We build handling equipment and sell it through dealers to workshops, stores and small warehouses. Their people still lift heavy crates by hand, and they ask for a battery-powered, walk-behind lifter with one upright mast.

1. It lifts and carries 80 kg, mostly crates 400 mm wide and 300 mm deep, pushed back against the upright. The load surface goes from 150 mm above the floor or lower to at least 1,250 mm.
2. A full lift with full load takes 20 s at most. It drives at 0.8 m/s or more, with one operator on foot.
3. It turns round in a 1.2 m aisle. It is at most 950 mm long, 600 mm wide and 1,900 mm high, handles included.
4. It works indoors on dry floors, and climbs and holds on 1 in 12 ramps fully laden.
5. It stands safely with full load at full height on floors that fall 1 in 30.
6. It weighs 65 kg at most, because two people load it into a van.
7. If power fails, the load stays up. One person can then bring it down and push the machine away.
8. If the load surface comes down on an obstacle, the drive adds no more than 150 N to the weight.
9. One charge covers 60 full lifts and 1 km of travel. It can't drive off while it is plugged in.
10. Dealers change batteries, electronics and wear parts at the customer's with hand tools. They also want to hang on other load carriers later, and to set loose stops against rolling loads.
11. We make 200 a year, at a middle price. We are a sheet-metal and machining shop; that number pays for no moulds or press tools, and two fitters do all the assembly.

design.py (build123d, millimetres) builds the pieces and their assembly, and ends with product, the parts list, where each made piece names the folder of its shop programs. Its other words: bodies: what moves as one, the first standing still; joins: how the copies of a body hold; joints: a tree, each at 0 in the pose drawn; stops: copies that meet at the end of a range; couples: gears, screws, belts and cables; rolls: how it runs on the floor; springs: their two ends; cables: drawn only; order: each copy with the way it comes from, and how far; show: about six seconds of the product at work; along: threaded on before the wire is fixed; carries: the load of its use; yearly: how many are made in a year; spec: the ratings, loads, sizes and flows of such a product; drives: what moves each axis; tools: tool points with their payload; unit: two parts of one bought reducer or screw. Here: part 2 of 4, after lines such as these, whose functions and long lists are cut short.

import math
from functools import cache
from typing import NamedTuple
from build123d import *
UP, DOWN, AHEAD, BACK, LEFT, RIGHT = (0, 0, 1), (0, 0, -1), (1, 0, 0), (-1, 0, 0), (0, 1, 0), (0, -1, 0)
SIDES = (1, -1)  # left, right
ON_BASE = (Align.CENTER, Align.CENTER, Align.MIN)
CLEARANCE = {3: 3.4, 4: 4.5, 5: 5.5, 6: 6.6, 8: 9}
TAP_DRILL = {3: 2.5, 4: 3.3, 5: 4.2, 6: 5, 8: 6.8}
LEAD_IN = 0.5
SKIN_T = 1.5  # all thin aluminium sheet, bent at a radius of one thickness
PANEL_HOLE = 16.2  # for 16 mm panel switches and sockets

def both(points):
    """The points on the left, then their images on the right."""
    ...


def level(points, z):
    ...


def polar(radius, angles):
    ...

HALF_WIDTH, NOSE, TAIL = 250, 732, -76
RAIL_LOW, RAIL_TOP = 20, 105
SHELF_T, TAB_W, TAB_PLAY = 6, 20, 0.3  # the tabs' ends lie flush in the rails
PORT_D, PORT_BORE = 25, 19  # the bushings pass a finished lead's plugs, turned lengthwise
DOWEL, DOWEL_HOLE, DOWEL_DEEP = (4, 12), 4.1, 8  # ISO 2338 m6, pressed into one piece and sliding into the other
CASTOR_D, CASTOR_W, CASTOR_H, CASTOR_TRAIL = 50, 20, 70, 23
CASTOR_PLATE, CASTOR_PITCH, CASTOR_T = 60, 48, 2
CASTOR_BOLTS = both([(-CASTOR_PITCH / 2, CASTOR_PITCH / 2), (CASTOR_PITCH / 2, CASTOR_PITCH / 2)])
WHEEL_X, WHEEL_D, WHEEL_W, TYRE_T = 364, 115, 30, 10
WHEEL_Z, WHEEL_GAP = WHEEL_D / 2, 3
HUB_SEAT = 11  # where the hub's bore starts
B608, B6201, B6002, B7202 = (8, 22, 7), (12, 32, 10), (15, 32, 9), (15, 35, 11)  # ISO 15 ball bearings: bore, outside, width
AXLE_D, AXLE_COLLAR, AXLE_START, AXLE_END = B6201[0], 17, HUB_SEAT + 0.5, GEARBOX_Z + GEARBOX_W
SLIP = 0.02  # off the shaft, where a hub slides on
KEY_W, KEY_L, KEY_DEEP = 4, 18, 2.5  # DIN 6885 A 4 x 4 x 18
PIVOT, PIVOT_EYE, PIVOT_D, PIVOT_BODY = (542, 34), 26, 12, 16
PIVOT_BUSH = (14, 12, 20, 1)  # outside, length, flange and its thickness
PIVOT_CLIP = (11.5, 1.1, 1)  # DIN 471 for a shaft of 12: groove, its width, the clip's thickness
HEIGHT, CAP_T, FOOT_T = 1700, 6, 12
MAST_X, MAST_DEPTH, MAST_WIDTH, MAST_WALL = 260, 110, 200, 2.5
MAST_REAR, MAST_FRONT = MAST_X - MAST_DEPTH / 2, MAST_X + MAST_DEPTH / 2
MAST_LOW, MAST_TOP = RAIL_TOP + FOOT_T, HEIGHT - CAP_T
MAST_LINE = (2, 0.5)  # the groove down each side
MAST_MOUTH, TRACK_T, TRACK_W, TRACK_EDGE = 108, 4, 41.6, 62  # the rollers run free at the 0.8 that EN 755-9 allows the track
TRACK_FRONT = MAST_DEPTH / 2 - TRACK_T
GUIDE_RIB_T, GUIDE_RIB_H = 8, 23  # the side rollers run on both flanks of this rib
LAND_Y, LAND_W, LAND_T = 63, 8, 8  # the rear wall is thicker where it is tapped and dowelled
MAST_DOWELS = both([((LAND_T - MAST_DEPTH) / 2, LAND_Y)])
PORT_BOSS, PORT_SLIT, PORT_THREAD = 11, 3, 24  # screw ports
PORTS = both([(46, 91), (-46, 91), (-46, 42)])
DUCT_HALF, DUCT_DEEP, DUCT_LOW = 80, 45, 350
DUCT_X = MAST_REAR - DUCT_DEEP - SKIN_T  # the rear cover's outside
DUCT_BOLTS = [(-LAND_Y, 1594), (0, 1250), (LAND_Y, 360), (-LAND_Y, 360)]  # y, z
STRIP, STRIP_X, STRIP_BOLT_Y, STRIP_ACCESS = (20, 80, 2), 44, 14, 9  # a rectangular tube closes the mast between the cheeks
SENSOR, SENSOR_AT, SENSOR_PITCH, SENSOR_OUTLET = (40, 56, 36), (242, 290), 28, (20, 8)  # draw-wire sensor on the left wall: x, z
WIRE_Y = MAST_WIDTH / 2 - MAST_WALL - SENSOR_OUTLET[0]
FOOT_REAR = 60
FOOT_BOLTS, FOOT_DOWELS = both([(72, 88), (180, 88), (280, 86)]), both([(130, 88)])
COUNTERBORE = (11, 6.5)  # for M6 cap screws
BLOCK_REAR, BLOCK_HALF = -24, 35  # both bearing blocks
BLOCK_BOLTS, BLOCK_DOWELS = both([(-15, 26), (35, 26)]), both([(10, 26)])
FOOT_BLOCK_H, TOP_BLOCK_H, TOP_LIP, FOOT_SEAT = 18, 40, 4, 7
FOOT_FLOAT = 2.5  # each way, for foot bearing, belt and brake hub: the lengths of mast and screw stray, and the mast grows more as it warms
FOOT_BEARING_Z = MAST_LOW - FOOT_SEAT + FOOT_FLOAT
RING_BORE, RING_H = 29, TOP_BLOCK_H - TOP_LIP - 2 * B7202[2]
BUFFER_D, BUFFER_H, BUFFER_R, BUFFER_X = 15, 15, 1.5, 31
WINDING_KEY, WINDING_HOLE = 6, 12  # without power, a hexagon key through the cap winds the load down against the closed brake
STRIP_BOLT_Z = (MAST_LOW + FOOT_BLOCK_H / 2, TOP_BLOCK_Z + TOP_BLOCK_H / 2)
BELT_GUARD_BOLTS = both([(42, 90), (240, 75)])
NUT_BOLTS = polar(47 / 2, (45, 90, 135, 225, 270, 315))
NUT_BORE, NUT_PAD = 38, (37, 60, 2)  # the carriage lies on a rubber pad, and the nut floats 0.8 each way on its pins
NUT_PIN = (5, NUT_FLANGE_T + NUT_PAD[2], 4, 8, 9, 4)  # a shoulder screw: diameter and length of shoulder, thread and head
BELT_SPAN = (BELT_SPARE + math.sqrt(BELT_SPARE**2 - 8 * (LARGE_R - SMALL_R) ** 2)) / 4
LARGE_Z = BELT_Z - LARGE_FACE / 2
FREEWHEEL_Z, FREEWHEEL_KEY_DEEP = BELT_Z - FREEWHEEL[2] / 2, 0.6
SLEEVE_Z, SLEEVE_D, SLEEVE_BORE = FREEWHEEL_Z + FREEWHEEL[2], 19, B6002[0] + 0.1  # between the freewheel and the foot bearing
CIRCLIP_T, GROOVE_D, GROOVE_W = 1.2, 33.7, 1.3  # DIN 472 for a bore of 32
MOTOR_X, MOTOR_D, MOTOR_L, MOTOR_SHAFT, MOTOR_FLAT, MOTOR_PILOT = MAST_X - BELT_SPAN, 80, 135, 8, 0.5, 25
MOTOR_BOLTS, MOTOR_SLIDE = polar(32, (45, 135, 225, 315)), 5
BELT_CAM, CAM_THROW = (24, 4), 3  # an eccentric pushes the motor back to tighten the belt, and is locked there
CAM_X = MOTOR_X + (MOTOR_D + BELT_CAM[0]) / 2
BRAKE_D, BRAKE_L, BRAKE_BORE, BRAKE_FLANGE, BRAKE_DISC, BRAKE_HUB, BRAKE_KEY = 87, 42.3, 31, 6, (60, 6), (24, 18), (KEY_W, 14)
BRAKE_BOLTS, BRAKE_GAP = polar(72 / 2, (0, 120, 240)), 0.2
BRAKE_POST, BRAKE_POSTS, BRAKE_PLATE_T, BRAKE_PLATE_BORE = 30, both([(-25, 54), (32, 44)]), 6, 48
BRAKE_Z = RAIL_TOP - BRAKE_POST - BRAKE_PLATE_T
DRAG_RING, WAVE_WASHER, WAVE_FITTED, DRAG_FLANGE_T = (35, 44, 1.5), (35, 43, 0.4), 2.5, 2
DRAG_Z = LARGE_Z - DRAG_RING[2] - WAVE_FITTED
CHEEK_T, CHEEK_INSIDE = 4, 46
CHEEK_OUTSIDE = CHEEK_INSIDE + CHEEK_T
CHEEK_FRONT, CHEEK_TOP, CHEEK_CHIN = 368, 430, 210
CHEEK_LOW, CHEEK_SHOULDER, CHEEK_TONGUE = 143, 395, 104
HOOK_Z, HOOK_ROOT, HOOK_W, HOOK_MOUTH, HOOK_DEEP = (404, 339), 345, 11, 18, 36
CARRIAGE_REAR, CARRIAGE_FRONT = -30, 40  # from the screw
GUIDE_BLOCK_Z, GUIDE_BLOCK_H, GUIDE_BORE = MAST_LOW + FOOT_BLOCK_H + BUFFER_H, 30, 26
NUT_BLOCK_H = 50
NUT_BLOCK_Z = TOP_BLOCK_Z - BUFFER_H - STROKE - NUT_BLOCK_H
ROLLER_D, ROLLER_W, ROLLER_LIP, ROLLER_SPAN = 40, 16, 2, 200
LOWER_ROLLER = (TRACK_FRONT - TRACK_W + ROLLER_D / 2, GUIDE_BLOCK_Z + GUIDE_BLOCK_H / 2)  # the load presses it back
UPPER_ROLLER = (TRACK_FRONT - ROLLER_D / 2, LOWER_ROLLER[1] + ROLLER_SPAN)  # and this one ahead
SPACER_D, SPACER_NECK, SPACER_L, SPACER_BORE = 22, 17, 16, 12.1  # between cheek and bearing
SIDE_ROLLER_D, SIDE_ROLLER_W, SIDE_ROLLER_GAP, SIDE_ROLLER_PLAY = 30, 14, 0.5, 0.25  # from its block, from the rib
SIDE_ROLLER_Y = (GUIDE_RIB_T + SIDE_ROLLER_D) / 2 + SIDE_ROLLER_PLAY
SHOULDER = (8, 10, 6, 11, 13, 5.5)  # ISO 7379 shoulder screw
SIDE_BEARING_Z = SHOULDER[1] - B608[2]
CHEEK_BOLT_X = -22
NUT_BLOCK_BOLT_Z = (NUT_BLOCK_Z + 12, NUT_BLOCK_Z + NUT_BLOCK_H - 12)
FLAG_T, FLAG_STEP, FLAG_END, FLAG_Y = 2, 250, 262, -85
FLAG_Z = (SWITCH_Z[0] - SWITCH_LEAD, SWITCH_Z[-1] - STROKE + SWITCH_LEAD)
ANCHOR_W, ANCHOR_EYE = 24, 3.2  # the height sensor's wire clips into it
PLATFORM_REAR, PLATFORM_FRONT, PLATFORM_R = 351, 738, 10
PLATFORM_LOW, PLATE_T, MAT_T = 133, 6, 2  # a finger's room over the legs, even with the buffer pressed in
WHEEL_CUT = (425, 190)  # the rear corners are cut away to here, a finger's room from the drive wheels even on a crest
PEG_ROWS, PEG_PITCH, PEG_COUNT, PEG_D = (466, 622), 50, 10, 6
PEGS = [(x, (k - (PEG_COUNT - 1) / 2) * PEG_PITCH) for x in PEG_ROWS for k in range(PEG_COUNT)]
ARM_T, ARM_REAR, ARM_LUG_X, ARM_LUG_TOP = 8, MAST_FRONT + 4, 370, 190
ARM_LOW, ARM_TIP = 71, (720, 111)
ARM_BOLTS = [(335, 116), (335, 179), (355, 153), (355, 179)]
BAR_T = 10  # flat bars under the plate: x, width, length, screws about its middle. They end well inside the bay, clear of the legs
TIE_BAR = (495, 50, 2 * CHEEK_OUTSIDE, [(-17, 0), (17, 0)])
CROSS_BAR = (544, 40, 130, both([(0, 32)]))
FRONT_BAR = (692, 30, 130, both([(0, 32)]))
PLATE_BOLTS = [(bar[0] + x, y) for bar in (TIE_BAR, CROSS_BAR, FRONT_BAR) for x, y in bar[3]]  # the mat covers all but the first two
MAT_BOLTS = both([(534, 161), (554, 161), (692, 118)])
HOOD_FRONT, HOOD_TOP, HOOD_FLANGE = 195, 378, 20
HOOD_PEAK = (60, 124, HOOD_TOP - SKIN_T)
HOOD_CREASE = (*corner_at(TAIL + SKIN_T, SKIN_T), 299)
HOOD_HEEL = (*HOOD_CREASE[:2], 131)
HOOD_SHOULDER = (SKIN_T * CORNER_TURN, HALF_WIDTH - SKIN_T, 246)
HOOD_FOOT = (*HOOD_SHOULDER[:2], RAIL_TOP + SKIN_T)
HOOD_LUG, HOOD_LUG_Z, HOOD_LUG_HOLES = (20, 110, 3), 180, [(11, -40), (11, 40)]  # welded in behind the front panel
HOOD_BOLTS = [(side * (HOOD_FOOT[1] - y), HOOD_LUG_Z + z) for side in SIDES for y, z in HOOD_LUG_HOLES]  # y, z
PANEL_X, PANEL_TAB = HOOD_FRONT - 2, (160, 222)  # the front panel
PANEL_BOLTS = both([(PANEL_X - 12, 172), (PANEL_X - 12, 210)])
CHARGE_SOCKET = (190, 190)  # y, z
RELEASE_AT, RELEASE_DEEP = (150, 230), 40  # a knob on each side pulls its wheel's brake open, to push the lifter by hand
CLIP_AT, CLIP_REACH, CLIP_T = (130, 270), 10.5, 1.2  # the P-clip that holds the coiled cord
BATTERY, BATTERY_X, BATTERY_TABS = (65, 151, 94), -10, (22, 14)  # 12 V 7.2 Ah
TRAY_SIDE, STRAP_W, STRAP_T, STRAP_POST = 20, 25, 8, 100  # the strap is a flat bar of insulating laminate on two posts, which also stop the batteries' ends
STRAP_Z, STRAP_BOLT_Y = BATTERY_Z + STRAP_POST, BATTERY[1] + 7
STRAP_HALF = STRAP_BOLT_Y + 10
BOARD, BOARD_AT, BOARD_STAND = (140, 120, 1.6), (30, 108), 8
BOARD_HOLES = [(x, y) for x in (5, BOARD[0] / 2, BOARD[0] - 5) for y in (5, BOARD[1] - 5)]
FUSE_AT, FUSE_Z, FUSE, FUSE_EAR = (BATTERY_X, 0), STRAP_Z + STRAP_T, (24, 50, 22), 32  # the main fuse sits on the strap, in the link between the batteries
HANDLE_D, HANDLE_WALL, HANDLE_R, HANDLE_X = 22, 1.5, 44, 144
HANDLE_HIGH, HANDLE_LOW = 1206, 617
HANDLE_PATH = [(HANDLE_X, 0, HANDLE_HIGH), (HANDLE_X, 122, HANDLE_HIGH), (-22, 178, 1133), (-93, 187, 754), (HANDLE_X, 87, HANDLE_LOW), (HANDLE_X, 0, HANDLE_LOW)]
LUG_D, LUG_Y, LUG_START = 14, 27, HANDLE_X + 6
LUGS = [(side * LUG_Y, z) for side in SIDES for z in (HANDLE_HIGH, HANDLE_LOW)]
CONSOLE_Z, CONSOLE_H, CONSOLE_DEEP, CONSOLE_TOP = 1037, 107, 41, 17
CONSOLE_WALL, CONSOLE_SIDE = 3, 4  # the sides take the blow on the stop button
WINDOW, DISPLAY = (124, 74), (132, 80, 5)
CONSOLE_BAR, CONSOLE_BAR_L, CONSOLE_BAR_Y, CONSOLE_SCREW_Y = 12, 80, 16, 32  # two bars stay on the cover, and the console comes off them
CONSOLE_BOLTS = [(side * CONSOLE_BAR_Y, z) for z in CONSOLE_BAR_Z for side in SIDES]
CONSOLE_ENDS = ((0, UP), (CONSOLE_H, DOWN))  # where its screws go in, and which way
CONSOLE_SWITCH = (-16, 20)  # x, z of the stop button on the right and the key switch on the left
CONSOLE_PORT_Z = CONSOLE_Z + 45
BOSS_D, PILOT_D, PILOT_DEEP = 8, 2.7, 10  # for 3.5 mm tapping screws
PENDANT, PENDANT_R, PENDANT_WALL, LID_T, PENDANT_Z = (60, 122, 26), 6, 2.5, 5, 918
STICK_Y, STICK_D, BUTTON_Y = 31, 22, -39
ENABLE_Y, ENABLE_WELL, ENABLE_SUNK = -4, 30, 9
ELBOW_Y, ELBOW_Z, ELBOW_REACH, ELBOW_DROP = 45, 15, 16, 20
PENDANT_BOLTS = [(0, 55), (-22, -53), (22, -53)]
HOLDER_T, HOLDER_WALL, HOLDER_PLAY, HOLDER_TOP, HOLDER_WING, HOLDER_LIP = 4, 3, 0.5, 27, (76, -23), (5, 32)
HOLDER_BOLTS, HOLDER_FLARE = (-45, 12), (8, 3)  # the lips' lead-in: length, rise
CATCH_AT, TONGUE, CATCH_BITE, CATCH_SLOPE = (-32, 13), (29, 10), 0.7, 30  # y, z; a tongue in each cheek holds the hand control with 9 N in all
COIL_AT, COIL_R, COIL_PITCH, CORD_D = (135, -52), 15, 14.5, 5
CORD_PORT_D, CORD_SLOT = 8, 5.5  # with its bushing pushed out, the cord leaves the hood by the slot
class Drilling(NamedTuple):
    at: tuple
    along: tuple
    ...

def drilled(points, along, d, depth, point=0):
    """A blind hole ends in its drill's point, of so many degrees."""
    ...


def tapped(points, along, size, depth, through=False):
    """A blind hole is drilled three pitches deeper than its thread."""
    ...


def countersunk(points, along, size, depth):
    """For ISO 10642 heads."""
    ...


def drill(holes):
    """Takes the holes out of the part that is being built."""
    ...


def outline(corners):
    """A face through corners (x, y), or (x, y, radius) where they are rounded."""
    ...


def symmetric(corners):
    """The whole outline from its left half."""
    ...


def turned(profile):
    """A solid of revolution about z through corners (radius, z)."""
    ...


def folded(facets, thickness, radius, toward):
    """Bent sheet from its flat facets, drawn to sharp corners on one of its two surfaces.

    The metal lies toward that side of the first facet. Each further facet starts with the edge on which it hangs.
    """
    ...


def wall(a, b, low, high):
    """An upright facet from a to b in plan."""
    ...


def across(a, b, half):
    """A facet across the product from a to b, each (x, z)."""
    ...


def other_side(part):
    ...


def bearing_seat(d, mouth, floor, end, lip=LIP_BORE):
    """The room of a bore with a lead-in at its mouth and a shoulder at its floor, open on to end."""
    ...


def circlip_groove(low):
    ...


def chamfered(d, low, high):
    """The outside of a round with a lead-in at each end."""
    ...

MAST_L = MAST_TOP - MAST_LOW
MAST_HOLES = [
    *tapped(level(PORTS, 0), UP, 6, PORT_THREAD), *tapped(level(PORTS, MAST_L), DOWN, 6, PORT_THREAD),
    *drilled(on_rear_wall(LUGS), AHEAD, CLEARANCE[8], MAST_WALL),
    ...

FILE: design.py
@cache
def mast_section():
    x, y, (line_w, line_deep) = MAST_DEPTH / 2, MAST_WIDTH / 2, MAST_LINE
    rear, side, rib = MAST_WALL - x, y - MAST_WALL, TRACK_FRONT - TRACK_W
    outside = [(-x, y, 2), (-line_w / 2, y), (0, y - line_deep), (line_w / 2, y), (x, y, 2), (x, MAST_MOUTH / 2, 0.5)]
    track = [(TRACK_FRONT, MAST_MOUTH / 2, 0.5), (TRACK_FRONT, side), (rib, side, 3), (rib, TRACK_EDGE, 1), (rib - TRACK_T, TRACK_EDGE, 1), (rib - TRACK_T, side, 1.5)]
    back = [(rear, side), (rear, GUIDE_RIB_T / 2, 3), (GUIDE_RIB_H - x, GUIDE_RIB_T / 2, 0.5)]
    with BuildSketch() as section:
        half = outside + track + back
        add(outline([*half, *[(c[0], -c[1], *c[2:]) for c in reversed(half)]]))
        with Locations((-x, 0)), GridLocations(0, 2 * LAND_Y, 1, 2):
            RectangleRounded(LAND_T, LAND_W, 0.5, align=(Align.MIN, Align.CENTER))
        for px, py in PORTS:  # each port hangs on the nearest wall or corner, and its slit looks away from that
            in_corner = abs(py) > TRACK_EDGE
            root = math.degrees(math.atan2(math.copysign(in_corner, py), math.copysign(1, px)))
            with Locations(Location((px, py), root)):
                Circle(PORT_BOSS / 2)
                if in_corner:
                    Rectangle(y - abs(py) - 1, y - abs(py) - 1, rotation=-45, align=Align.MIN)
                else:
                    Rectangle(x - abs(px) - 1, PORT_BOSS / 2, align=(Align.MIN, Align.CENTER))
                Circle(TAP_DRILL[6] / 2, mode=Mode.SUBTRACT)
                Rectangle(PORT_BOSS / 2 + 1, PORT_SLIT, align=(Align.MAX, Align.CENTER), mode=Mode.SUBTRACT)
    return section.sketch


def make_mast():
    with BuildPart() as mast:
        extrude(mast_section(), MAST_L)
        drill(MAST_HOLES)
    return mast.part


def from_screw(points):
    return [(x - MAST_X, y) for x, y in points]


FOOT_OUTLINE = symmetric([(FOOT_REAR - MAST_X, MAST_WIDTH / 2, 8), (MAST_DEPTH / 2, MAST_WIDTH / 2, 2)])
FOOT_SLOTS = [((-BELT_SPAN, 0), MOTOR_PILOT + 0.5), *[((x - BELT_SPAN, y), CLEARANCE[5]) for x, y in MOTOR_BOLTS]]  # middle, width
FOOT_HOLES = [
    *tapped(level(from_screw(FOOT_BOLTS), FOOT_T), DOWN, 8, FOOT_T, True), *tapped(level(BLOCK_BOLTS + BRAKE_POSTS, FOOT_T), DOWN, 6, FOOT_T, True),
    *tapped([(CAM_X - MAST_X, CAM_THROW, FOOT_T)], DOWN, 5, FOOT_T, True),
    *drilled(level(PORTS + from_screw(p for p in BELT_GUARD_BOLTS if p[0] > FOOT_REAR), FOOT_T), DOWN, CLEARANCE[6], FOOT_T),
]
FOOT_DOWEL_HOLES = drilled(level(MAST_DOWELS + from_screw(FOOT_DOWELS), FOOT_T), DOWN, DOWEL[0], FOOT_T)


def make_mast_foot():
    with BuildPart() as foot:
        extrude(outline(FOOT_OUTLINE), FOOT_T)
        with BuildSketch():
            for middle, width in FOOT_SLOTS:  # the motor slides here to tighten the belt
                with Locations(middle):
                    SlotCenterToCenter(MOTOR_SLIDE, width)
        extrude(amount=FOOT_T, mode=Mode.SUBTRACT)
        add(bearing_seat(B6002[1], FOOT_T, FOOT_T - FOOT_SEAT, 0), mode=Mode.SUBTRACT)
        drill(FOOT_HOLES + FOOT_DOWEL_HOLES + drilled(level(PORTS, 0), UP, *COUNTERBORE))
    return foot.part


BLOCK_OUTLINE = symmetric([(BLOCK_REAR, BLOCK_HALF, 3), (STRIP_X, BLOCK_HALF, 3)])


def strip_holes(height):
    return tapped(both([(STRIP_X, STRIP_BOLT_Y, height / 2)]), BACK, 4, 10)


FOOT_BLOCK_HOLES = drilled(level(BLOCK_BOLTS, 0), UP, CLEARANCE[6], FOOT_BLOCK_H) + tapped([(BUFFER_X, 0, 0)], UP, 4, FOOT_BLOCK_H, True)
FOOT_BLOCK_SEAT = B6002[2] - FOOT_SEAT + 2 * FOOT_FLOAT
TOP_BLOCK_HOLES = tapped(level(BLOCK_BOLTS, TOP_BLOCK_H), DOWN, 6, 16) + drilled(level(BLOCK_DOWELS, TOP_BLOCK_H), DOWN, DOWEL_HOLE, DOWEL_DEEP, 140)
TOP_BUFFER_HOLE = tapped([(BUFFER_X, 0, 0)], UP, 4, 12)


def make_foot_bearing_block():  # the bearing stands partly in the foot and centres the block
    with BuildPart() as block:
        extrude(outline(BLOCK_OUTLINE), FOOT_BLOCK_H)
        add(bearing_seat(B6002[1], 0, FOOT_BLOCK_SEAT, FOOT_BLOCK_H), mode=Mode.SUBTRACT)
        drill(FOOT_BLOCK_HOLES + strip_holes(FOOT_BLOCK_H))
    return block.part


def make_top_bearing_block():
    with BuildPart() as block:
        extrude(outline(BLOCK_OUTLINE), TOP_BLOCK_H)
        add(bearing_seat(B7202[1], TOP_BLOCK_H, TOP_LIP, 0), mode=Mode.SUBTRACT)
        drill(TOP_BLOCK_HOLES + TOP_BUFFER_HOLE + strip_holes(TOP_BLOCK_H))
    return block.part


RING_PROFILE = chamfered(B7202[1] - 0.2, 0, RING_H)


def make_bearing_ring():  # the cap presses it on the outer rings
    with BuildPart() as ring:
        add(turned([(RING_BORE / 2, 0), *RING_PROFILE, (RING_BORE / 2, RING_H)]))
    return ring.part


SLEEVE_L = FOOT_BEARING_Z - SLEEVE_Z
SLEEVE_PROFILE = chamfered(SLEEVE_D, 0, SLEEVE_L)


def make_bearing_sleeve():
    with BuildPart() as sleeve:
        add(turned([(SLEEVE_BORE / 2, 0), *SLEEVE_PROFILE, (SLEEVE_BORE / 2, SLEEVE_L)]))
    return sleeve.part


DRAG_PILOT_D = DRAG_RING[0] - 0.5
BRAKE_SLEEVE_PROFILE = [(r, z - BRAKE_Z) for r, z in (
    *chamfered(SLEEVE_D, BRAKE_Z, 0)[:2], (SLEEVE_D / 2, DRAG_Z - DRAG_FLANGE_T), (DRAG_RING[1] / 2, DRAG_Z - DRAG_FLANGE_T), (DRAG_RING[1] / 2, DRAG_Z), (DRAG_PILOT_D / 2, DRAG_Z),
    (DRAG_PILOT_D / 2, LARGE_Z - 0.3), (AXLE_COLLAR / 2, LARGE_Z - 0.3), *chamfered(AXLE_COLLAR, 0, FREEWHEEL_Z)[2:])]
BRAKE_SLEEVE_L = FREEWHEEL_Z - BRAKE_Z


def make_brake_sleeve():  # between the brake's hub and the freewheel; its flange carries the wave washer
    with BuildPart() as sleeve:
        add(turned([(SPACER_BORE / 2, 0), *BRAKE_SLEEVE_PROFILE, (SPACER_BORE / 2, BRAKE_SLEEVE_L)]))
    return sleeve.part


BRAKE_PLATE_HOLES = tapped(level(BRAKE_BOLTS, BRAKE_PLATE_T), DOWN, 4, BRAKE_PLATE_T, True)


def make_brake_plate():
    with BuildPart() as plate:
        with BuildSketch():
            add(outline(symmetric([(-BRAKE_D / 2, BRAKE_POSTS[0][1] + 10, 12), (BRAKE_D / 2, BRAKE_POSTS[1][1] + 9, 12)])))
            Circle(BRAKE_PLATE_BORE / 2, mode=Mode.SUBTRACT)
            with Locations(BRAKE_POSTS):
                Circle(CLEARANCE[6] / 2, mode=Mode.SUBTRACT)
        extrude(amount=BRAKE_PLATE_T)
        drill(BRAKE_PLATE_HOLES)
    return plate.part


def make_belt_cam():
    with BuildPart() as cam:
        with BuildSketch():
            Circle(BELT_CAM[0] / 2)
            with Locations((0, CAM_THROW)):
                Circle(CLEARANCE[5] / 2, mode=Mode.SUBTRACT)
            with Locations((0, -2 * CAM_THROW)):  # for a 5 mm hexagon key
                RegularPolygon(5.2 / 2, 6, major_radius=False, mode=Mode.SUBTRACT)
        extrude(amount=BELT_CAM[1])
    return cam.part


CAP_HOLES = countersunk(level(PORTS + BLOCK_BOLTS, CAP_T), DOWN, 6, CAP_T)
CAP_DOWEL_HOLES = drilled(level(MAST_DOWELS + BLOCK_DOWELS, CAP_T), DOWN, DOWEL[0], CAP_T)


def make_mast_cap():
    x, y = MAST_DEPTH / 2, MAST_WIDTH / 2
    tongue = [(x, STRIP[1] / 2), (STRIP_X + STRIP[0], STRIP[1] / 2, 1)]  # covers the front strip
    with BuildPart() as cap:
        with BuildSketch():
            add(outline(symmetric([(DUCT_X - MAST_X, DUCT_HALF, 2 * SKIN_T), (-x, DUCT_HALF), (-x, y, 2), (x, y, 2), *tongue])))
            Circle(WINDING_HOLE / 2, mode=Mode.SUBTRACT)
        extrude(amount=CAP_T)
        drill(CAP_HOLES + CAP_DOWEL_HOLES)
    return cap.part


def channel(web, half, tips, low, high, toward):
    """An upright channel with its web at x = web and the edges of its flanges at x = tips."""
    flanges = [wall((web, side * half), (tips, side * half), low, high) for side in SIDES]
    return folded([wall((web, -half), (web, half), low, high), *flanges], SKIN_T, SKIN_T, toward)


STRIP_ENDS = (MAST_LOW + 1, MAST_TOP - 1)
STRIP_BOLTS = both([(STRIP_X + STRIP[2], STRIP_BOLT_Y, z) for z in STRIP_BOLT_Z])
STRIP_HOLES = drilled([(STRIP_X + STRIP[0], y, z) for _, y, z in STRIP_BOLTS], BACK, STRIP_ACCESS, STRIP[2]) + drilled([(STRIP_X, y, z) for _, y, z in STRIP_BOLTS], AHEAD, CLEARANCE[4], STRIP[2])


def make_front_strip():  # its screws go in through its front wall
    deep, wide, thickness = STRIP
    with BuildPart() as strip:
        with BuildSketch(Plane.XY.offset(STRIP_ENDS[0])):
            with Locations((STRIP_X + deep / 2, 0)):
                Rectangle(deep, wide)
                Rectangle(deep - 2 * thickness, wide - 2 * thickness, mode=Mode.SUBTRACT)
        extrude(amount=STRIP_ENDS[1] - STRIP_ENDS[0])
        drill(STRIP_HOLES)
    return strip.part


def make_rear_cover():
    bolts = DUCT_BOLTS + [(0, PENDANT_Z + z) for z in HOLDER_BOLTS] + [(y, CONSOLE_Z + z) for y, z in CONSOLE_BOLTS]
    holes = ((bolts, CLEARANCE[4]), (LUGS, LUG_D + 1), ([(0, CONSOLE_PORT_Z)], PORT_D))
    with BuildPart() as cover:
        add(channel(DUCT_X, DUCT_HALF, MAST_REAR, DUCT_LOW, MAST_TOP - 0.5, AHEAD))
        for points, d in holes:
            drill(drilled([(DUCT_X, y, z) for y, z in points], AHEAD, d, SKIN_T))
    return cover.part


# ---------------------------------------------------------------- carriage and platform

CHEEK_BOLTS = [(MAST_X + CHEEK_BOLT_X, z) for z in (LOWER_ROLLER[1], *NUT_BLOCK_BOLT_Z)]
ROLLERS = [(MAST_X + x, z) for x, z in (LOWER_ROLLER, UPPER_ROLLER)]
CHEEK_HOLES = drilled(level(ROLLERS, CHEEK_T), DOWN, B6201[0], CHEEK_T)


def make_cheek():  # y is the height
    rear, root, tooth, throat = MAST_X + CARRIAGE_REAR, HOOK_ROOT, HOOK_ROOT + HOOK_W, CHEEK_CHIN - 11
    hooks = [c for z in reversed(HOOK_Z) for c in (
        (CHEEK_FRONT, z - HOOK_MOUTH, 2), (tooth, z - HOOK_MOUTH - 4, 2), (tooth, z - HOOK_DEEP, 5), (root, z - HOOK_DEEP, 5), (root, z - 12, 10), (CHEEK_FRONT, z, 2))]
    tongue = [(ARM_REAR, CHEEK_LOW, 2), (ARM_REAR, CHEEK_TONGUE, 8), (root, CHEEK_TONGUE, 8), (root, CHEEK_LOW, 2)]  # for the lowest screw of the arm
    with BuildPart() as cheek:
        with BuildSketch():
            add(outline([(rear, CHEEK_LOW, 5), *tongue, (ARM_LUG_X - 5, CHEEK_LOW, 5), (ARM_LUG_X - 5, ARM_LUG_TOP - 1, 5), (root, ARM_LUG_TOP + 1, 2), (root, throat, 2),
                         (CHEEK_FRONT, CHEEK_CHIN, 5), *hooks, (CHEEK_FRONT, CHEEK_TOP, 4), (ARM_REAR, CHEEK_TOP, 4), (ARM_REAR, CHEEK_SHOULDER, 4), (rear, CHEEK_SHOULDER, 5)]))
            low, high = GUIDE_BLOCK_Z + GUIDE_BLOCK_H + 15, NUT_BLOCK_Z - 15
            add(outline([(rear + 20, low, 12), (MAST_FRONT - 10, low, 12), (MAST_FRONT - 10, high, 12), (rear + 20, high, 12)]), mode=Mode.SUBTRACT)
            for points, size in ((CHEEK_BOLTS, 6), (ARM_BOLTS, 8)):
                with Locations(points):
                    Circle(CLEARANCE[size] / 2, mode=Mode.SUBTRACT)
        extrude(amount=CHEEK_T)
        drill(CHEEK_HOLES)
    return cheek.part


CARRIAGE_OUTLINE = symmetric([(CARRIAGE_REAR, CHEEK_INSIDE, 2), (CARRIAGE_FRONT, CHEEK_INSIDE, 2)])


def block_side_holes(low, height, roller, bolt_heights):
    """For the side rollers from behind, the rollers' pin right through, and the cheeks' screws from each side."""
    holes = tapped(both([(CARRIAGE_REAR, SIDE_ROLLER_Y, height / 2)]), AHEAD, SHOULDER[2], SHOULDER[3] + 2)
    holes += drilled([(roller[0], CHEEK_INSIDE, roller[1] - low)], RIGHT, B6201[0], 2 * CHEEK_INSIDE)
    for side in SIDES:
        holes += tapped([(CHEEK_BOLT_X, side * CHEEK_INSIDE, z - low) for z in bolt_heights], (0, -side, 0), 6, 14)
    return holes


NUT_BLOCK_HOLES = tapped(level(NUT_BOLTS, 0), UP, NUT_PIN[2], NUT_PIN[3] + 2)
NUT_BLOCK_SIDE_HOLES = block_side_holes(NUT_BLOCK_Z, NUT_BLOCK_H, UPPER_ROLLER, NUT_BLOCK_BOLT_Z)
GUIDE_BLOCK_SIDE_HOLES = block_side_holes(GUIDE_BLOCK_Z, GUIDE_BLOCK_H, LOWER_ROLLER, LOWER_ROLLER[1:])


def carriage_block(height, bore, holes):
    with BuildPart() as block:
        extrude(outline(CARRIAGE_OUTLINE), height)
        add(turned([(0, 0), (bore / 2 + LEAD_IN, 0), (bore / 2, LEAD_IN), (bore / 2, height), (0, height)]), mode=Mode.SUBTRACT)
        drill(holes)
    return block.part


def make_nut_block():
    return carriage_block(NUT_BLOCK_H, NUT_BORE, NUT_BLOCK_HOLES + NUT_BLOCK_SIDE_HOLES)


def make_nut_pad():
    bore, outside, thickness = NUT_PAD
    with BuildPart() as pad:
        Cylinder(outside / 2, thickness, align=ON_BASE)
        drill(drilled([(0, 0, 0)], UP, bore, thickness) + drilled(level(NUT_BOLTS, 0), UP, NUT_PIN[0], thickness))
    return pad.part


def make_guide_block():
    return carriage_block(GUIDE_BLOCK_H, GUIDE_BORE, GUIDE_BLOCK_SIDE_HOLES)


PIN_END = CHEEK_OUTSIDE + SPACER_L + B6201[2] - 0.2  # short of the bearings' faces, so that the screws clamp the inner rings
PIN_D = B6201[0] - SLIP
PIN_PROFILE = chamfered(PIN_D, -PIN_END, PIN_END)
PIN_HOLES = tapped([(0, 0, PIN_END)], DOWN, 8, 15) + tapped([(0, 0, -PIN_END)], UP, 8, 15)


def make_roller_pin():
    with BuildPart() as pin:
        add(turned([(0, -PIN_END), *PIN_PROFILE, (0, PIN_END)]))
        drill(PIN_HOLES)
    return pin.part


SPACER_PROFILE = [*chamfered(SPACER_D, 0, SPACER_L)[:2], (SPACER_D / 2, SPACER_L - 8), (SPACER_NECK / 2, SPACER_L - 5), *chamfered(SPACER_NECK, 0, SPACER_L)[2:]]


def make_roller_spacer():  # z = 0 bears on the cheek
    with BuildPart() as spacer:
        add(turned([(SPACER_BORE / 2, 0), *SPACER_PROFILE, (SPACER_BORE / 2, SPACER_L)]))
    return spacer.part


ROLLER_PROFILE, ROLLER_SEAT, ROLLER_GROOVE = chamfered(ROLLER_D, 0, ROLLER_W), B6201[1] - 0.08, ROLLER_LIP + B6201[2]


def make_main_roller():  # pressed on its bearing and locked by a circlip
    with BuildPart() as roller:
        add(turned([(0, 0), *ROLLER_PROFILE, (0, ROLLER_W)]))
        add([bearing_seat(ROLLER_SEAT, ROLLER_W, ROLLER_LIP, 0), circlip_groove(ROLLER_GROOVE)], mode=Mode.SUBTRACT)
    return roller.part


SIDE_ROLLER_PROFILE, SIDE_ROLLER_SEAT = chamfered(SIDE_ROLLER_D, 0, SIDE_ROLLER_W), B608[1] - 0.08
SIDE_ROLLER_LIP, SIDE_ROLLER_BORE = SIDE_BEARING_Z - SIDE_ROLLER_GAP, 19.5


def make_side_roller():  # pressed on its bearing; its lip is caught between that and the block
    with BuildPart() as roller:
        add(turned([(0, 0), *SIDE_ROLLER_PROFILE, (0, SIDE_ROLLER_W)]))
        add(bearing_seat(SIDE_ROLLER_SEAT, SIDE_ROLLER_W, SIDE_ROLLER_LIP, 0, SIDE_ROLLER_BORE), mode=Mode.SUBTRACT)
    return roller.part


def make_wire_anchor():
    def strip(a, b):
        return [(rear, *a), (rear + ANCHOR_W, *a), (rear + ANCHOR_W, *b), (rear, *b)]

    rear, heel = MAST_X + CARRIAGE_REAR, (CHEEK_OUTSIDE, NUT_BLOCK_Z)
    with BuildPart() as anchor:
        add(folded([strip(heel, (CHEEK_OUTSIDE, NUT_BLOCK_Z + NUT_BLOCK_H)), strip(heel, (WIRE_Y + 6, NUT_BLOCK_Z))], FLAG_T, FLAG_T, LEFT))
        drill(drilled([(x, CHEEK_OUTSIDE, z) for x, z in CHEEK_BOLTS[1:]], LEFT, CLEARANCE[6], FLAG_T) + drilled([(SENSOR_AT[0], WIRE_Y, NUT_BLOCK_Z)], UP, ANCHOR_EYE, FLAG_T))
    return anchor.part


def make_limit_flag():
    path = [(MAST_X + CARRIAGE_REAR, -CHEEK_OUTSIDE), (FLAG_STEP, -CHEEK_OUTSIDE), (FLAG_STEP, FLAG_Y + FLAG_T), (FLAG_END, FLAG_Y + FLAG_T)]
    with BuildPart() as flag:
        add(folded([wall(a, b, *FLAG_Z) for a, b in zip(path, path[1:])], FLAG_T, FLAG_T, RIGHT))
        drill(drilled([(x, -CHEEK_OUTSIDE, z) for x, z in CHEEK_BOLTS[1:]], RIGHT, CLEARANCE[6], FLAG_T))
    return flag.part


def make_platform_arm():  # y is the height
    with BuildPart() as arm:
        with BuildSketch():
            add(outline([(ARM_REAR, ARM_LOW + 30, 10), (ARM_LUG_X, ARM_LOW, 30), (*ARM_TIP, 8), (ARM_TIP[0], PLATFORM_LOW), (ARM_LUG_X, PLATFORM_LOW),
                         (ARM_LUG_X, ARM_LUG_TOP, 8), (ARM_REAR, ARM_LUG_TOP, 4)]))
            for x, width, *_ in (CROSS_BAR, FRONT_BAR):
                with Locations((x, PLATFORM_LOW)):
                    Rectangle(width + TAB_PLAY, 2 * BAR_T, mode=Mode.SUBTRACT)
            with Locations(ARM_BOLTS):
                Circle(CLEARANCE[8] / 2, mode=Mode.SUBTRACT)
        extrude(amount=ARM_T)
    return arm.part


def bar_holes(bar):
    return tapped(level(bar[3], BAR_T), DOWN, 6, BAR_T, True)


def flat_bar(bar):
    with BuildPart() as flat:
        Box(bar[1], bar[2], BAR_T, align=ON_BASE)
        drill(bar_holes(bar))
    return flat.part

def make_tie_bar():
    return flat_bar(TIE_BAR)


def make_cross_bar():
    return flat_bar(CROSS_BAR)


def make_front_bar():
    return flat_bar(FRONT_BAR)


def platform_face():
    inner, outer, end = CHEEK_OUTSIDE - 1, CHEEK_OUTSIDE + ARM_T + 1, ARM_LUG_X + 1
    with BuildSketch() as face:
        add(outline(symmetric([(PLATFORM_REAR, inner), (end, inner), (end, outer), (PLATFORM_REAR, outer),
                               (PLATFORM_REAR, WHEEL_CUT[1], PLATFORM_R), (*WHEEL_CUT, PLATFORM_R), (WHEEL_CUT[0], HALF_WIDTH, PLATFORM_R),
                               (PLATFORM_FRONT, HALF_WIDTH, PLATFORM_R)])))
        with Locations(PEGS):
            Circle(PEG_D / 2, mode=Mode.SUBTRACT)
    return face.sketch


PLATE_HOLES = countersunk(level(PLATE_BOLTS, PLATE_T), DOWN, 6, PLATE_T) + [
    hole._replace(countersink=2.24 * 5 - 2 * MAT_T) for hole in tapped(level(MAT_BOLTS, PLATE_T), DOWN, 5, PLATE_T, True)]  # these heads lie flush in the mat


def make_platform_plate():
    with BuildPart() as plate:
        extrude(platform_face(), PLATE_T)
        drill(PLATE_HOLES)
    return plate.part


def make_platform_mat():
    with BuildPart() as mat:
        extrude(platform_face(), MAT_T)
        drill(drilled(level(PLATE_BOLTS[:2], 0), UP, 14, MAT_T) + drilled(level(MAT_BOLTS, 0), UP, 10, MAT_T))
    return mat.part


# ---------------------------------------------------------------- hood and what it hides

def ahead(point, x=HOOD_FRONT):
    return (x, *point[1:])


def band(a, b):
    """A facet across the product between two corners on the left."""
    return [*both([a]), *reversed(both([b]))]


def make_hood_centre():
    z, notch = HOOD_PEAK[2], (DUCT_X - 1, DUCT_HALF + 1)
    top = level(symmetric([HOOD_PEAK[:2], (HOOD_FRONT, HOOD_PEAK[1]), (HOOD_FRONT, notch[1]), notch]), z)
    with BuildPart() as hood:
        add(folded([top, band(HOOD_PEAK, HOOD_CREASE), band(HOOD_CREASE, HOOD_HEEL)], SKIN_T, SKIN_T, UP))
        with BuildSketch(Plane.XY.offset(z)):
            with Locations(COIL_AT):
                Circle(CORD_PORT_D / 2)
                Rectangle(DUCT_X - COIL_AT[0], CORD_SLOT, align=(Align.MIN, Align.CENTER))
        extrude(amount=SKIN_T, mode=Mode.SUBTRACT)
    return hood.part


@cache
def make_left_hood_side():
    seam = 0.6  # left open for the weld where the corner meets the shoulder
    (x0, y, z), x1 = ahead(HOOD_FOOT, 25), HOOD_FRONT
    facets = [[HOOD_SHOULDER, HOOD_FOOT, ahead(HOOD_FOOT), ahead(HOOD_SHOULDER)],
              [(x0, y, z), (x1, y, z), (x1, y - HOOD_FLANGE, z), (x0, y - HOOD_FLANGE, z)],
              [HOOD_FOOT, (*HOOD_SHOULDER[:2], HOOD_SHOULDER[2] - seam), (*HOOD_CREASE[:2], HOOD_CREASE[2] - seam), HOOD_HEEL],
              [HOOD_SHOULDER, ahead(HOOD_SHOULDER), ahead(HOOD_CREASE), HOOD_CREASE],
              [HOOD_CREASE, ahead(HOOD_CREASE), ahead(HOOD_PEAK), HOOD_PEAK]]
    with BuildPart() as hood:
        add(folded(facets, SKIN_T, SKIN_T, LEFT))
    return hood.part


def make_right_hood_side():
    return other_side(make_left_hood_side())


def make_hood_lug():  # x runs inward from the hood's side
    with BuildPart() as lug:
        Box(*HOOD_LUG, align=(Align.MIN, Align.CENTER, Align.MIN))
        drill(drilled(level(HOOD_LUG_HOLES, 0), UP, 5.4, HOOD_LUG[2]))  # for M4 clinch nuts
    return lug.part


CLIP_BOLT = (CLIP_AT[0], CLIP_AT[1] + CLIP_REACH)


def make_front_panel():
    play, foot, duct = 0.5, MAST_WIDTH / 2 + 1, DUCT_HALF + 1
    half = [(foot, MAST_LOW + 1), (foot, RAIL_TOP), (HOOD_FOOT[1] - play, RAIL_TOP), *[(y - play, z - play) for _, y, z in (HOOD_SHOULDER, HOOD_CREASE, HOOD_PEAK)],
            (duct, HOOD_PEAK[2] - play), (duct, DUCT_LOW - 1)]
    face = [(PANEL_X, y, z) for y, z in half] + [(PANEL_X, -y, z) for y, z in reversed(half)]
    near, far = PANEL_TAB
    tabs = [level([(PANEL_X, s * near), (PANEL_X, s * far), (PANEL_X - HOOD_FLANGE, s * far), (PANEL_X - HOOD_FLANGE, s * near)], RAIL_TOP) for s in SIDES]
    with BuildPart() as panel:
        add(folded([face, *tabs], SKIN_T, SKIN_T, BACK))
        drill(drilled(level(PANEL_BOLTS, RAIL_TOP), UP, CLEARANCE[4], SKIN_T) + drilled([(PANEL_X, *CHARGE_SOCKET), *both([(PANEL_X, *RELEASE_AT)])], BACK, PANEL_HOLE, SKIN_T))
        drill(drilled([(PANEL_X, y, z) for y, z in (*HOOD_BOLTS, CLIP_BOLT)], BACK, CLEARANCE[4], SKIN_T))
    return panel.part


def make_battery_tray():
    x, y, end = BATTERY[0] / 2 + 2 * SKIN_T, BATTERY[1], STRAP_HALF
    floor = level(symmetric([(-x, y), (-STRAP_W / 2, y), (-STRAP_W / 2, end), (STRAP_W / 2, end), (STRAP_W / 2, y), (x, y)]), 0)
    with BuildPart() as tray:
        add(folded([floor, *[across((side * x, 0), (side * x, TRAY_SIDE), y) for side in SIDES]], SKIN_T, SKIN_T, UP))
        drill(drilled(both([(0, STRAP_BOLT_Y, 0)]), UP, CLEARANCE[5], SKIN_T))
    return tray.part


STRAP_HOLES = drilled(both([(0, STRAP_BOLT_Y, STRAP_T)]), DOWN, CLEARANCE[5], STRAP_T) + tapped(both([(0, FUSE_EAR, STRAP_T)]), DOWN, 4, STRAP_T, True)


def make_battery_strap():
    with BuildPart() as strap:
        Box(STRAP_W, 2 * STRAP_HALF, STRAP_T, align=ON_BASE)
        drill(STRAP_HOLES)
    return strap.part


def make_controller_board():
    with BuildPart() as board:
        Box(*BOARD, align=Align.MIN)
        drill(drilled(level(BOARD_HOLES, 0), UP, 3.2, BOARD[2]))
    return board.part


# ---------------------------------------------------------------- handle and controls

def handle_holes(side):
    """The lugs go through the tube's front wall."""
    return drilled([(HANDLE_X + HANDLE_D / 2, side * LUG_Y, z) for z in (HANDLE_HIGH, HANDLE_LOW)], BACK, LUG_D + 0.1, HANDLE_D / 2)


@cache
def make_left_handle():
    with BuildPart() as handle:
        with BuildLine() as centre:
            FilletPolyline(HANDLE_PATH, radius=HANDLE_R)
        with BuildSketch(Plane(HANDLE_PATH[0], z_dir=LEFT)):
            Circle(HANDLE_D / 2)
            Circle(HANDLE_D / 2 - HANDLE_WALL, mode=Mode.SUBTRACT)
        sweep(path=centre.wire())
        drill(handle_holes(1))
    return handle.part


def make_right_handle():
    return other_side(make_left_handle())


LUG_L = MAST_REAR - LUG_START
LUG_PROFILE = chamfered(LUG_D, 0, LUG_L)
LUG_HOLE = tapped([(0, 0, LUG_L)], DOWN, 8, 17)


def make_handle_lug():
    with BuildPart() as lug:
        add(turned([(0, 0), *LUG_PROFILE, (0, LUG_L)]))
        drill(LUG_HOLE)
    return lug.part


CONSOLE_FACE = Plane((-(CONSOLE_DEEP + CONSOLE_TOP) / 2, 0, CONSOLE_H / 2), x_dir=RIGHT, z_dir=(-CONSOLE_H, 0, CONSOLE_DEEP - CONSOLE_TOP))


def make_console():
    with BuildPart() as console:
        with BuildSketch(Plane.XZ):
            Polygon((0, 0), (0, CONSOLE_H), (-CONSOLE_TOP, CONSOLE_H), (-CONSOLE_DEEP, 0), align=None)
        extrude(amount=DUCT_HALF, both=True)
        fillet(console.edges().filter_by(lambda edge: edge.center().X < -1), 1.5)
        with BuildSketch(Plane.YZ):
            with Locations((0, CONSOLE_H / 2)):
                Rectangle(2 * (DUCT_HALF - CONSOLE_SIDE), CONSOLE_H - 2 * CONSOLE_WALL)
        room = extrude(amount=-CONSOLE_DEEP, mode=Mode.PRIVATE)
        add(room.split(CONSOLE_FACE.offset(-CONSOLE_WALL), Keep.BOTTOM), mode=Mode.SUBTRACT)
        with BuildSketch(CONSOLE_FACE):
            RectangleRounded(*WINDOW, 2)
        extrude(amount=-CONSOLE_WALL, mode=Mode.SUBTRACT)
        for z, way in CONSOLE_ENDS:
            drill(countersunk(both([(-CONSOLE_BAR / 2, CONSOLE_SCREW_Y, z)]), way, 3, CONSOLE_WALL))
        for side in SIDES:
            drill(drilled([(CONSOLE_SWITCH[0], side * DUCT_HALF, CONSOLE_SWITCH[1])], (0, -side, 0), PANEL_HOLE, CONSOLE_SIDE))
    return console.part


CONSOLE_BAR_HOLES = tapped(both([(CONSOLE_BAR / 2, CONSOLE_BAR_Y, 0)]), BACK, 4, CONSOLE_BAR, True) + tapped(both([(0, CONSOLE_SCREW_Y, -CONSOLE_BAR / 2)]), UP, 3, 8)


def make_console_bar():
    with BuildPart() as bar:
        Box(CONSOLE_BAR, CONSOLE_BAR_L, CONSOLE_BAR)
        drill(CONSOLE_BAR_HOLES)
    return bar.part


def pendant_room(play=0):
    with BuildSketch() as room:
        RectangleRounded(PENDANT[0] - 2 * (PENDANT_WALL + play), PENDANT[1] - 2 * (PENDANT_WALL + play), PENDANT_R - PENDANT_WALL - play)
    return room.sketch


def catch(side, bite, width):
    """A ridge that stands so deep in the hand control's side."""
    tip, root, (y, z) = PENDANT[0] / 2 - bite, PENDANT[0] / 2 + HOLDER_PLAY, CATCH_AT
    half = (root - tip) / math.tan(math.radians(CATCH_SLOPE))
    return Solid.extrude(Pos(0, 0, z - width / 2) * outline([(side * tip, y), (side * root, y - half), (side * root, y + half)]), (0, 0, width))


def make_hand_control_shell():
    width, height, depth = PENDANT
    with BuildPart() as shell:
        with BuildSketch(Plane.XY.offset(LID_T)):
            RectangleRounded(width, height, PENDANT_R)
        extrude(amount=depth - LID_T)
        fillet(shell.edges().group_by(Axis.Z)[-1], 2)
        with BuildSketch(Plane.XY.offset(LID_T)):
            add(pendant_room())
            with Locations(PENDANT_BOLTS):
                Circle(BOSS_D / 2, mode=Mode.SUBTRACT)
        extrude(amount=depth - LID_T - PENDANT_WALL, mode=Mode.SUBTRACT)
        drill(drilled(level(PENDANT_BOLTS, LID_T), UP, PILOT_D, PILOT_DEEP))
        drill(drilled([(0, STICK_Y, depth)], DOWN, STICK_D + 0.2, PENDANT_WALL) + drilled([(0, BUTTON_Y, depth)], DOWN, PANEL_HOLE, PENDANT_WALL))
        drill(drilled([(width / 2, ELBOW_Y, ELBOW_Z)], BACK, 12.2, PENDANT_WALL))
        add([catch(side, CATCH_BITE + 0.1, TONGUE[1] + 2) for side in SIDES], mode=Mode.SUBTRACT)
    return shell.part


LID_RECESS = 3.2  # for the screw heads


def make_hand_control_lid():
    with BuildPart() as lid:
        with BuildSketch():
            RectangleRounded(*PENDANT[:2], PENDANT_R)
        extrude(amount=LID_T)
        with BuildSketch(Plane.XY.offset(LID_T)):  # centres the lid in the shell
            add(pendant_room(0.3))
            with Locations(PENDANT_BOLTS):
                Circle(BOSS_D / 2 + 2.5, mode=Mode.SUBTRACT)
        extrude(amount=1.2)
        with Locations((0, ENABLE_Y)):
            Cylinder(ENABLE_WELL / 2 + PENDANT_WALL, ENABLE_SUNK + PENDANT_WALL, align=ON_BASE)
            Cylinder(ENABLE_WELL / 2, ENABLE_SUNK, align=ON_BASE, mode=Mode.SUBTRACT)
        drill(drilled([(0, ENABLE_Y, ENABLE_SUNK)], UP, PANEL_HOLE, PENDANT_WALL))
        drill(drilled(level(PENDANT_BOLTS, 0), UP, 3.8, LID_T) + drilled(level(PENDANT_BOLTS, 0), UP, 7, LID_RECESS))
    return lid.part


def make_holder():  # in the hand control's own axes
    inner, floor, deep = PENDANT[0] / 2 + HOLDER_PLAY, -PENDANT[1] / 2, PENDANT[2] + HOLDER_PLAY
    outer, (wing_x, wing_y), (lip_w, lip_h) = inner + HOLDER_WALL, HOLDER_WING, HOLDER_LIP
    lip_t, lip_top, (flare_l, flare) = HOLDER_WALL - 1, floor + lip_h, HOLDER_FLARE
    with BuildPart() as holder:
        with BuildSketch(Plane.XY.offset(-HOLDER_T)):
            add(outline([(-outer, floor - HOLDER_WALL, 3), (outer, floor - HOLDER_WALL, 3), (outer, wing_y), (wing_x, wing_y, 4), (wing_x, HOLDER_TOP, 4), (-outer, HOLDER_TOP)]))
        extrude(amount=HOLDER_T)
        with BuildSketch():  # cheeks and floor
            add(outline([(-outer, floor - HOLDER_WALL, 3), (outer, floor - HOLDER_WALL, 3), (outer, HOLDER_TOP), (inner, HOLDER_TOP), (inner, floor),
                         (-inner, floor), (-inner, HOLDER_TOP), (-outer, HOLDER_TOP)]))
        extrude(amount=deep)
        with BuildSketch(Plane.XZ.offset(-HOLDER_TOP)):  # lead-in of the cheeks
            add(outline([(-inner, deep - lip_t), (inner, deep - lip_t), (inner + lip_t, deep), (-inner - lip_t, deep)]))
        extrude(amount=HOLDER_TOP - lip_top, mode=Mode.SUBTRACT)
        with BuildSketch(Plane.YZ):  # a slit round three sides of each tongue
            with Locations((CATCH_AT[0] + 3 - TONGUE[0], CATCH_AT[1])):
                Rectangle(TONGUE[0] + 1, TONGUE[1] + 2, align=(Align.MIN, Align.CENTER))
                Rectangle(*TONGUE, align=(Align.MIN, Align.CENTER), mode=Mode.SUBTRACT)
        extrude(amount=outer, both=True, mode=Mode.SUBTRACT)
        add([catch(side, CATCH_BITE, TONGUE[1]) for side in SIDES])
        with BuildSketch(Plane.XY.offset(deep)):  # lips
            for side in SIDES:
                add(outline([(side * outer, floor - HOLDER_WALL, 3), (side * outer, lip_top - flare_l), (side * (inner - lip_w), lip_top - flare_l), (side * (inner - lip_w), floor - HOLDER_WALL)]))
        extrude(amount=lip_t)
        with BuildSketch(Plane.YZ.offset(inner - lip_w), Plane.YZ.offset(-outer)):  # and their flared ends
            add(outline([(lip_top - flare_l, deep), (lip_top, deep + flare), (lip_top, deep + flare + lip_t), (lip_top - flare_l, deep + lip_t)]))
        extrude(amount=lip_w + HOLDER_WALL)
        with BuildSketch():  # keeps the cord beside the hand control
            with Locations((wing_x - 12, (wing_y + HOLDER_TOP) / 2)):
                SlotOverall(HOLDER_TOP - wing_y - 4, 2 * HOLDER_WALL, rotation=90)
        extrude(amount=ELBOW_Z)
        drill(countersunk([(0, y, 0) for y in HOLDER_BOLTS], DOWN, 4, HOLDER_T))
    return holder.part


# ---------------------------------------------------------------- bought parts

def hexagon(flats, low, high):
    return Solid.extrude(Face(Wire.make_polygon(level(polar(flats / math.sqrt(3), range(0, 360, 60)), low))), (0, 0, high - low))


@cache
def make_screw(standard, d, length):
    r, tip = d / 2, min(0.12 * d, 0.6)
    shank = [(0, -length), (r - tip, -length), (r, tip - length)]
    key = {3: 2, 4: 2.5, 5: 3, 6: 4, 8: 5}.get(d)
    if standard == "ISO4762":
        head, key = {4: 7, 5: 8.5, 6: 10, 8: 13}[d] / 2, {4: 3, 5: 4, 6: 5, 8: 6}[d]
        profile, top = [*shank, (r, 0), (head, 0), (head, 0.9 * d), (0.9 * head, d), (0, d)], d
    elif standard == "ISO7380":
        head, top = {3: 5.7, 4: 7.6, 5: 9.5, 6: 10.5, 8: 14}[d] / 2, 0.55 * d
        profile = [*shank, (r, 0), (head, 0), (head, 0.55 * top, 0.4 * top), (0.4 * head, top), (0, top)]
    elif standard == "ISO10642":
        profile, top = [*shank, (r, -0.62 * d), (1.12 * d, 0), (0, 0)], 0
    elif standard == "ISO4026":
        profile, top, key = [*shank, (r, 0), (0, 0)], 0, r
    else:
        profile, top = [(0, -length), (0.2 * r, -length), (r, 0.8 * d - length), (r, 0), (0.94 * d, 0), (0.94 * d, 0.48 * d), (0.64 * d, 0.83 * d), (0, 0.83 * d)], 0.83 * d
    with BuildPart() as screw:
        add(turned(profile))
        if key:
            add(hexagon(key, top - 0.4 * d, top), mode=Mode.SUBTRACT)
        else:
            with Locations((0, 0, top)), PolarLocations(0, 2, angular_range=180):
                Box(d, 0.2 * d, d, mode=Mode.SUBTRACT)
    return screw.part


def make_nut(d, flats, height, collar=0):
    """With a collar, it has a nylon insert."""
    with BuildPart() as nut:
        add(hexagon(flats, 0, height))
        if collar:
            Cylinder(0.47 * flats, height + collar, align=ON_BASE)
        Hole(d / 2, 2 * (height + collar))
    return nut.part


def make_clinch_nut():
    with BuildPart() as nut:
        add(turned([(2, -0.9), (2.7, -0.9), (2.7, 0), (3.95, 0), (3.95, 2), (2, 2)]))
    return nut.part


def make_standoff(d, flats, length, stud):
    with BuildPart() as standoff:
        add(hexagon(flats, 0, length))
        Cylinder(d / 2, stud, align=(Align.CENTER, Align.CENTER, Align.MAX))
        drill(drilled([(0, 0, length)], DOWN, d, min(length - 2, 10)))
    return standoff.part


def make_key(width, length):
    """It lies along z, with its underside on x = 0."""
    with BuildPart() as key:
        with BuildSketch(Plane.YZ):
            SlotOverall(length, width, rotation=90)
        extrude(amount=width)
    return key.part


def ring_parting(size, play):
    """Where the two rings of a ball bearing meet, from z = 0 up: the balls stand in the inner ring's groove."""
    bore, outside, width = size
    r = (bore + 0.32 * (outside - bore)) / 2 + play
    return [(r, 0.3 * width), (r - 0.6, 0.4 * width), (r - 0.6, 0.6 * width), (r, 0.7 * width)]


def make_inner_ring(size):
    bore, _, width = size
    groove = ring_parting(size, 0)
    with BuildPart() as inner:
        add(turned([(bore / 2, 0), (groove[0][0], 0), *groove, (groove[0][0], width), (bore / 2, width)]))
    return inner.part


def make_outer_ring(size):
    """With the balls and seals."""
    bore, outside, width = size
    balls, seal = ring_parting(size, 0.05), outside / 2 - 0.13 * (outside - bore)
    with BuildPart() as outer:
        add(turned([(balls[0][0], 0.3), (seal, 0.3), (seal, 0), (outside / 2, 0), (outside / 2, width), (seal, width), (seal, width - 0.3), (balls[0][0], width - 0.3), *reversed(balls)]))
    return outer.part


def make_circlip():
    """Sprung into its groove, with the gap at -y."""
    outer, width, lug, gap, eye = GROOVE_D / 2, 3.2, 5.4, 6.6, 2.5
    with BuildPart() as circlip:
        with BuildSketch():
            Circle(outer)
            with Locations((0, -0.2 * width)):
                Circle(outer - 0.8 * width, mode=Mode.SUBTRACT)
            with PolarLocations(outer - lug / 2 - 0.2, 2, -114, 48, endpoint=True):
                Circle(lug / 2)
                Circle(eye / 2, mode=Mode.SUBTRACT)
            Rectangle(gap, GROOVE_D, align=(Align.CENTER, Align.MAX), mode=Mode.SUBTRACT)
        extrude(amount=CIRCLIP_T)
    return circlip.part


def make_shaft_circlip():
    """Sprung into its groove, with the gap at -y."""
    inner, width, lug, gap, eye = PIVOT_CLIP[0] / 2, 2.1, 3.3, 1.5, 1.7
    with BuildPart() as circlip:
        with BuildSketch():
            with Locations((0, 0.2 * width)):
                Circle(inner + 0.8 * width)
            with PolarLocations(inner + lug / 2 + 0.1, 2, -110, 40, endpoint=True):
                Circle(lug / 2)
                Circle(eye / 2, mode=Mode.SUBTRACT)
            Circle(inner, mode=Mode.SUBTRACT)
            Rectangle(gap, 2 * PIVOT_D, align=(Align.CENTER, Align.MAX), mode=Mode.SUBTRACT)
        extrude(amount=PIVOT_CLIP[2])
    return circlip.part


def make_pivot_bush():
    """The flange lies on z = 0."""
    outside, length, flange, thickness = PIVOT_BUSH
    with BuildPart() as bush:
        add(turned([(PIVOT_D / 2, thickness), (flange / 2, thickness), (flange / 2, 0), (outside / 2, 0), (outside / 2, thickness - length), (PIVOT_D / 2, thickness - length)]))
    return bush.part


def make_dowel():
    with BuildPart() as dowel:
        add(turned([(0, 0), *chamfered(DOWEL[0], 0, DOWEL[1]), (0, DOWEL[1])]))
    return dowel.part


def make_wave_washer():
    """Three waves, which stand 0.3 into the friction ring."""
    bore, outside, thickness = WAVE_WASHER
    rise = WAVE_FITTED + 0.3 - thickness
    with BuildPart() as wave:
        for angle in range(0, 121, 15):
            with BuildSketch(Plane.XZ.rotated((0, 0, angle))):
                with Locations((bore / 2, rise * (1 - math.cos(math.radians(3 * angle))) / 2)):
                    Rectangle((outside - bore) / 2, thickness, align=Align.MIN)
        loft()
    with BuildPart() as washer:
        with PolarLocations(0, 3):
            add(wave.part)
    return washer.part


def make_cap_plug():
    r, lip = WINDING_HOLE / 2, 0.5
    with BuildPart() as plug:
        add(turned([(0, 1), (r + 2, 1, 0.8), (r + 2, 0), (r, 0), (r, -CAP_T), (r + lip, -CAP_T), (r - lip, -CAP_T - 2), (r - 1.5, -CAP_T - 2), (r - 1.5, 0), (0, 0)]))
    return plug.part


def make_cord_clip():
    """The cord runs along y, and the screw stands at +x."""
    r = CORD_D / 2 + CLIP_T
    with BuildPart() as clip:
        with BuildSketch(Plane.XZ):
            Rectangle(CLIP_REACH + 5, 2 * CLIP_T, align=Align.MIN)
            with Locations((0, r)):
                Circle(r)
                Circle(CORD_D / 2, mode=Mode.SUBTRACT)
        extrude(amount=5, both=True)
        drill(drilled([(CLIP_REACH, 0, 0)], UP, 4.4, 2 * CLIP_T))
    return clip.part


def make_grommet(hole, bore, panel):
    """The flange lies on z = 0, and a tapered lip snaps behind the panel."""
    flange, lip, r = 2, 0.7, hole / 2
    with BuildPart() as grommet:
        add(turned([(bore / 2, flange, 0.4), (r + flange, flange, 0.8), (r + flange, 0), (r, 0), (r, -panel), (r + lip, -panel), (r - lip, -panel - 3), (bore / 2, -panel - 3)]))
    return grommet.part


def make_cable_seal(panel, cables):  # slit, it closes round the threaded cables and keeps fingers from the belt
    with BuildPart() as seal:
        add(make_grommet(PORT_D, PORT_BORE, panel))
        Cylinder(PORT_D / 2, panel, align=(Align.CENTER, Align.CENTER, Align.MAX))
        drill([Drilling((x, y, 0), DOWN, d, panel) for x, y, d in cables])
    return seal.part


CASTOR_AXLE = Plane((-CASTOR_TRAIL, 0, CASTOR_D / 2 - CASTOR_H), z_dir=LEFT)
CASTOR_RACE, CASTOR_CROWN, CASTOR_HUB, CASTOR_PIN = 40, -10, 25, 6


def make_castor_plate():
    with BuildPart() as plate:
        with BuildSketch():
            RectangleRounded(CASTOR_PLATE, CASTOR_PLATE, 5)
            with Locations(CASTOR_BOLTS):
                Circle(3.1, mode=Mode.SUBTRACT)
        extrude(amount=-CASTOR_T)
        rivet = CASTOR_CROWN - CASTOR_T - 0.1
        add(turned([(0, 0), (15, 0), (15, -CASTOR_T), (18, -5.9), (4, -5.9), (4, rivet), (6, rivet), (4, rivet - 2), (0, rivet - 2)]))  # race and king pin
    return plate.part


def make_castor_fork():
    with BuildPart() as fork:
        with BuildSketch(Plane.XZ):
            with Locations((-CASTOR_TRAIL, CASTOR_AXLE.origin.Z)):
                Circle(8)
            with Locations((0, CASTOR_CROWN - 2)):
                Rectangle(CASTOR_RACE - 10, 4)
            make_hull()
        extrude(amount=CASTOR_HUB / 2 + CASTOR_T, both=True)
        with Locations((0, 0, CASTOR_CROWN - CASTOR_T)):
            Box(2 * CASTOR_D, CASTOR_HUB, CASTOR_H, align=(Align.CENTER, Align.CENTER, Align.MAX), mode=Mode.SUBTRACT)
        add(turned([(0, CASTOR_CROWN), (CASTOR_RACE / 2, CASTOR_CROWN), (18, -6), (0, -6)]))
        Hole(4.05, CASTOR_T - CASTOR_CROWN)
        with Locations(CASTOR_AXLE):
            Cylinder(CASTOR_PIN / 2, CASTOR_HUB + 2 * CASTOR_T + 6)
    return fork.part


def make_castor_wheel():
    w = CASTOR_W / 2
    half = [(CASTOR_PIN / 2 + 0.05, CASTOR_HUB / 2 - 0.2), (7, CASTOR_HUB / 2 - 0.2), (8, w - 5), (17, w - 5), (18, w), (CASTOR_D / 2, w, 3)]
    with BuildPart() as wheel:
        add(CASTOR_AXLE * turned(symmetric(half)))
    return wheel.part


def keyed_bore(low, high):
    """Takes a 12 mm bore with its DIN 6885 keyway toward +x out of the part that is being built."""
    with BuildSketch(Plane.XY.offset(low)) as bore:
        Circle(AXLE_D / 2)
        Rectangle(AXLE_D / 2 + 1.8, KEY_W, align=(Align.MIN, Align.CENTER))
    extrude(bore.sketch, high - low, mode=Mode.SUBTRACT)


def make_drive_wheel_hub():
    rim, out, back = WHEEL_D / 2 - TYRE_T, WHEEL_GAP, WHEEL_GAP + WHEEL_W
    with BuildPart() as hub:
        add(turned([(0, HUB_SEAT), (11, HUB_SEAT), (11, out + 3), (17, out + 3), (20, out + 12), (rim - 6, out + 12), (rim - 4, out), (rim, out),
                    (rim, back), (rim - 4, back), (rim - 6, back - 12), (18, back - 12), (15, back), (0, back)]))
        keyed_bore(out, back)
    return hub.part


def make_drive_wheel_tyre():
    r, out, back = WHEEL_D / 2, WHEEL_GAP, WHEEL_GAP + WHEEL_W
    with BuildPart() as tyre:
        add(turned([(r - TYRE_T, out), (r, out, 5), (r, back, 5), (r - TYRE_T, back)]))
    return tyre.part


HOLLOW_SHAFT_D = 18
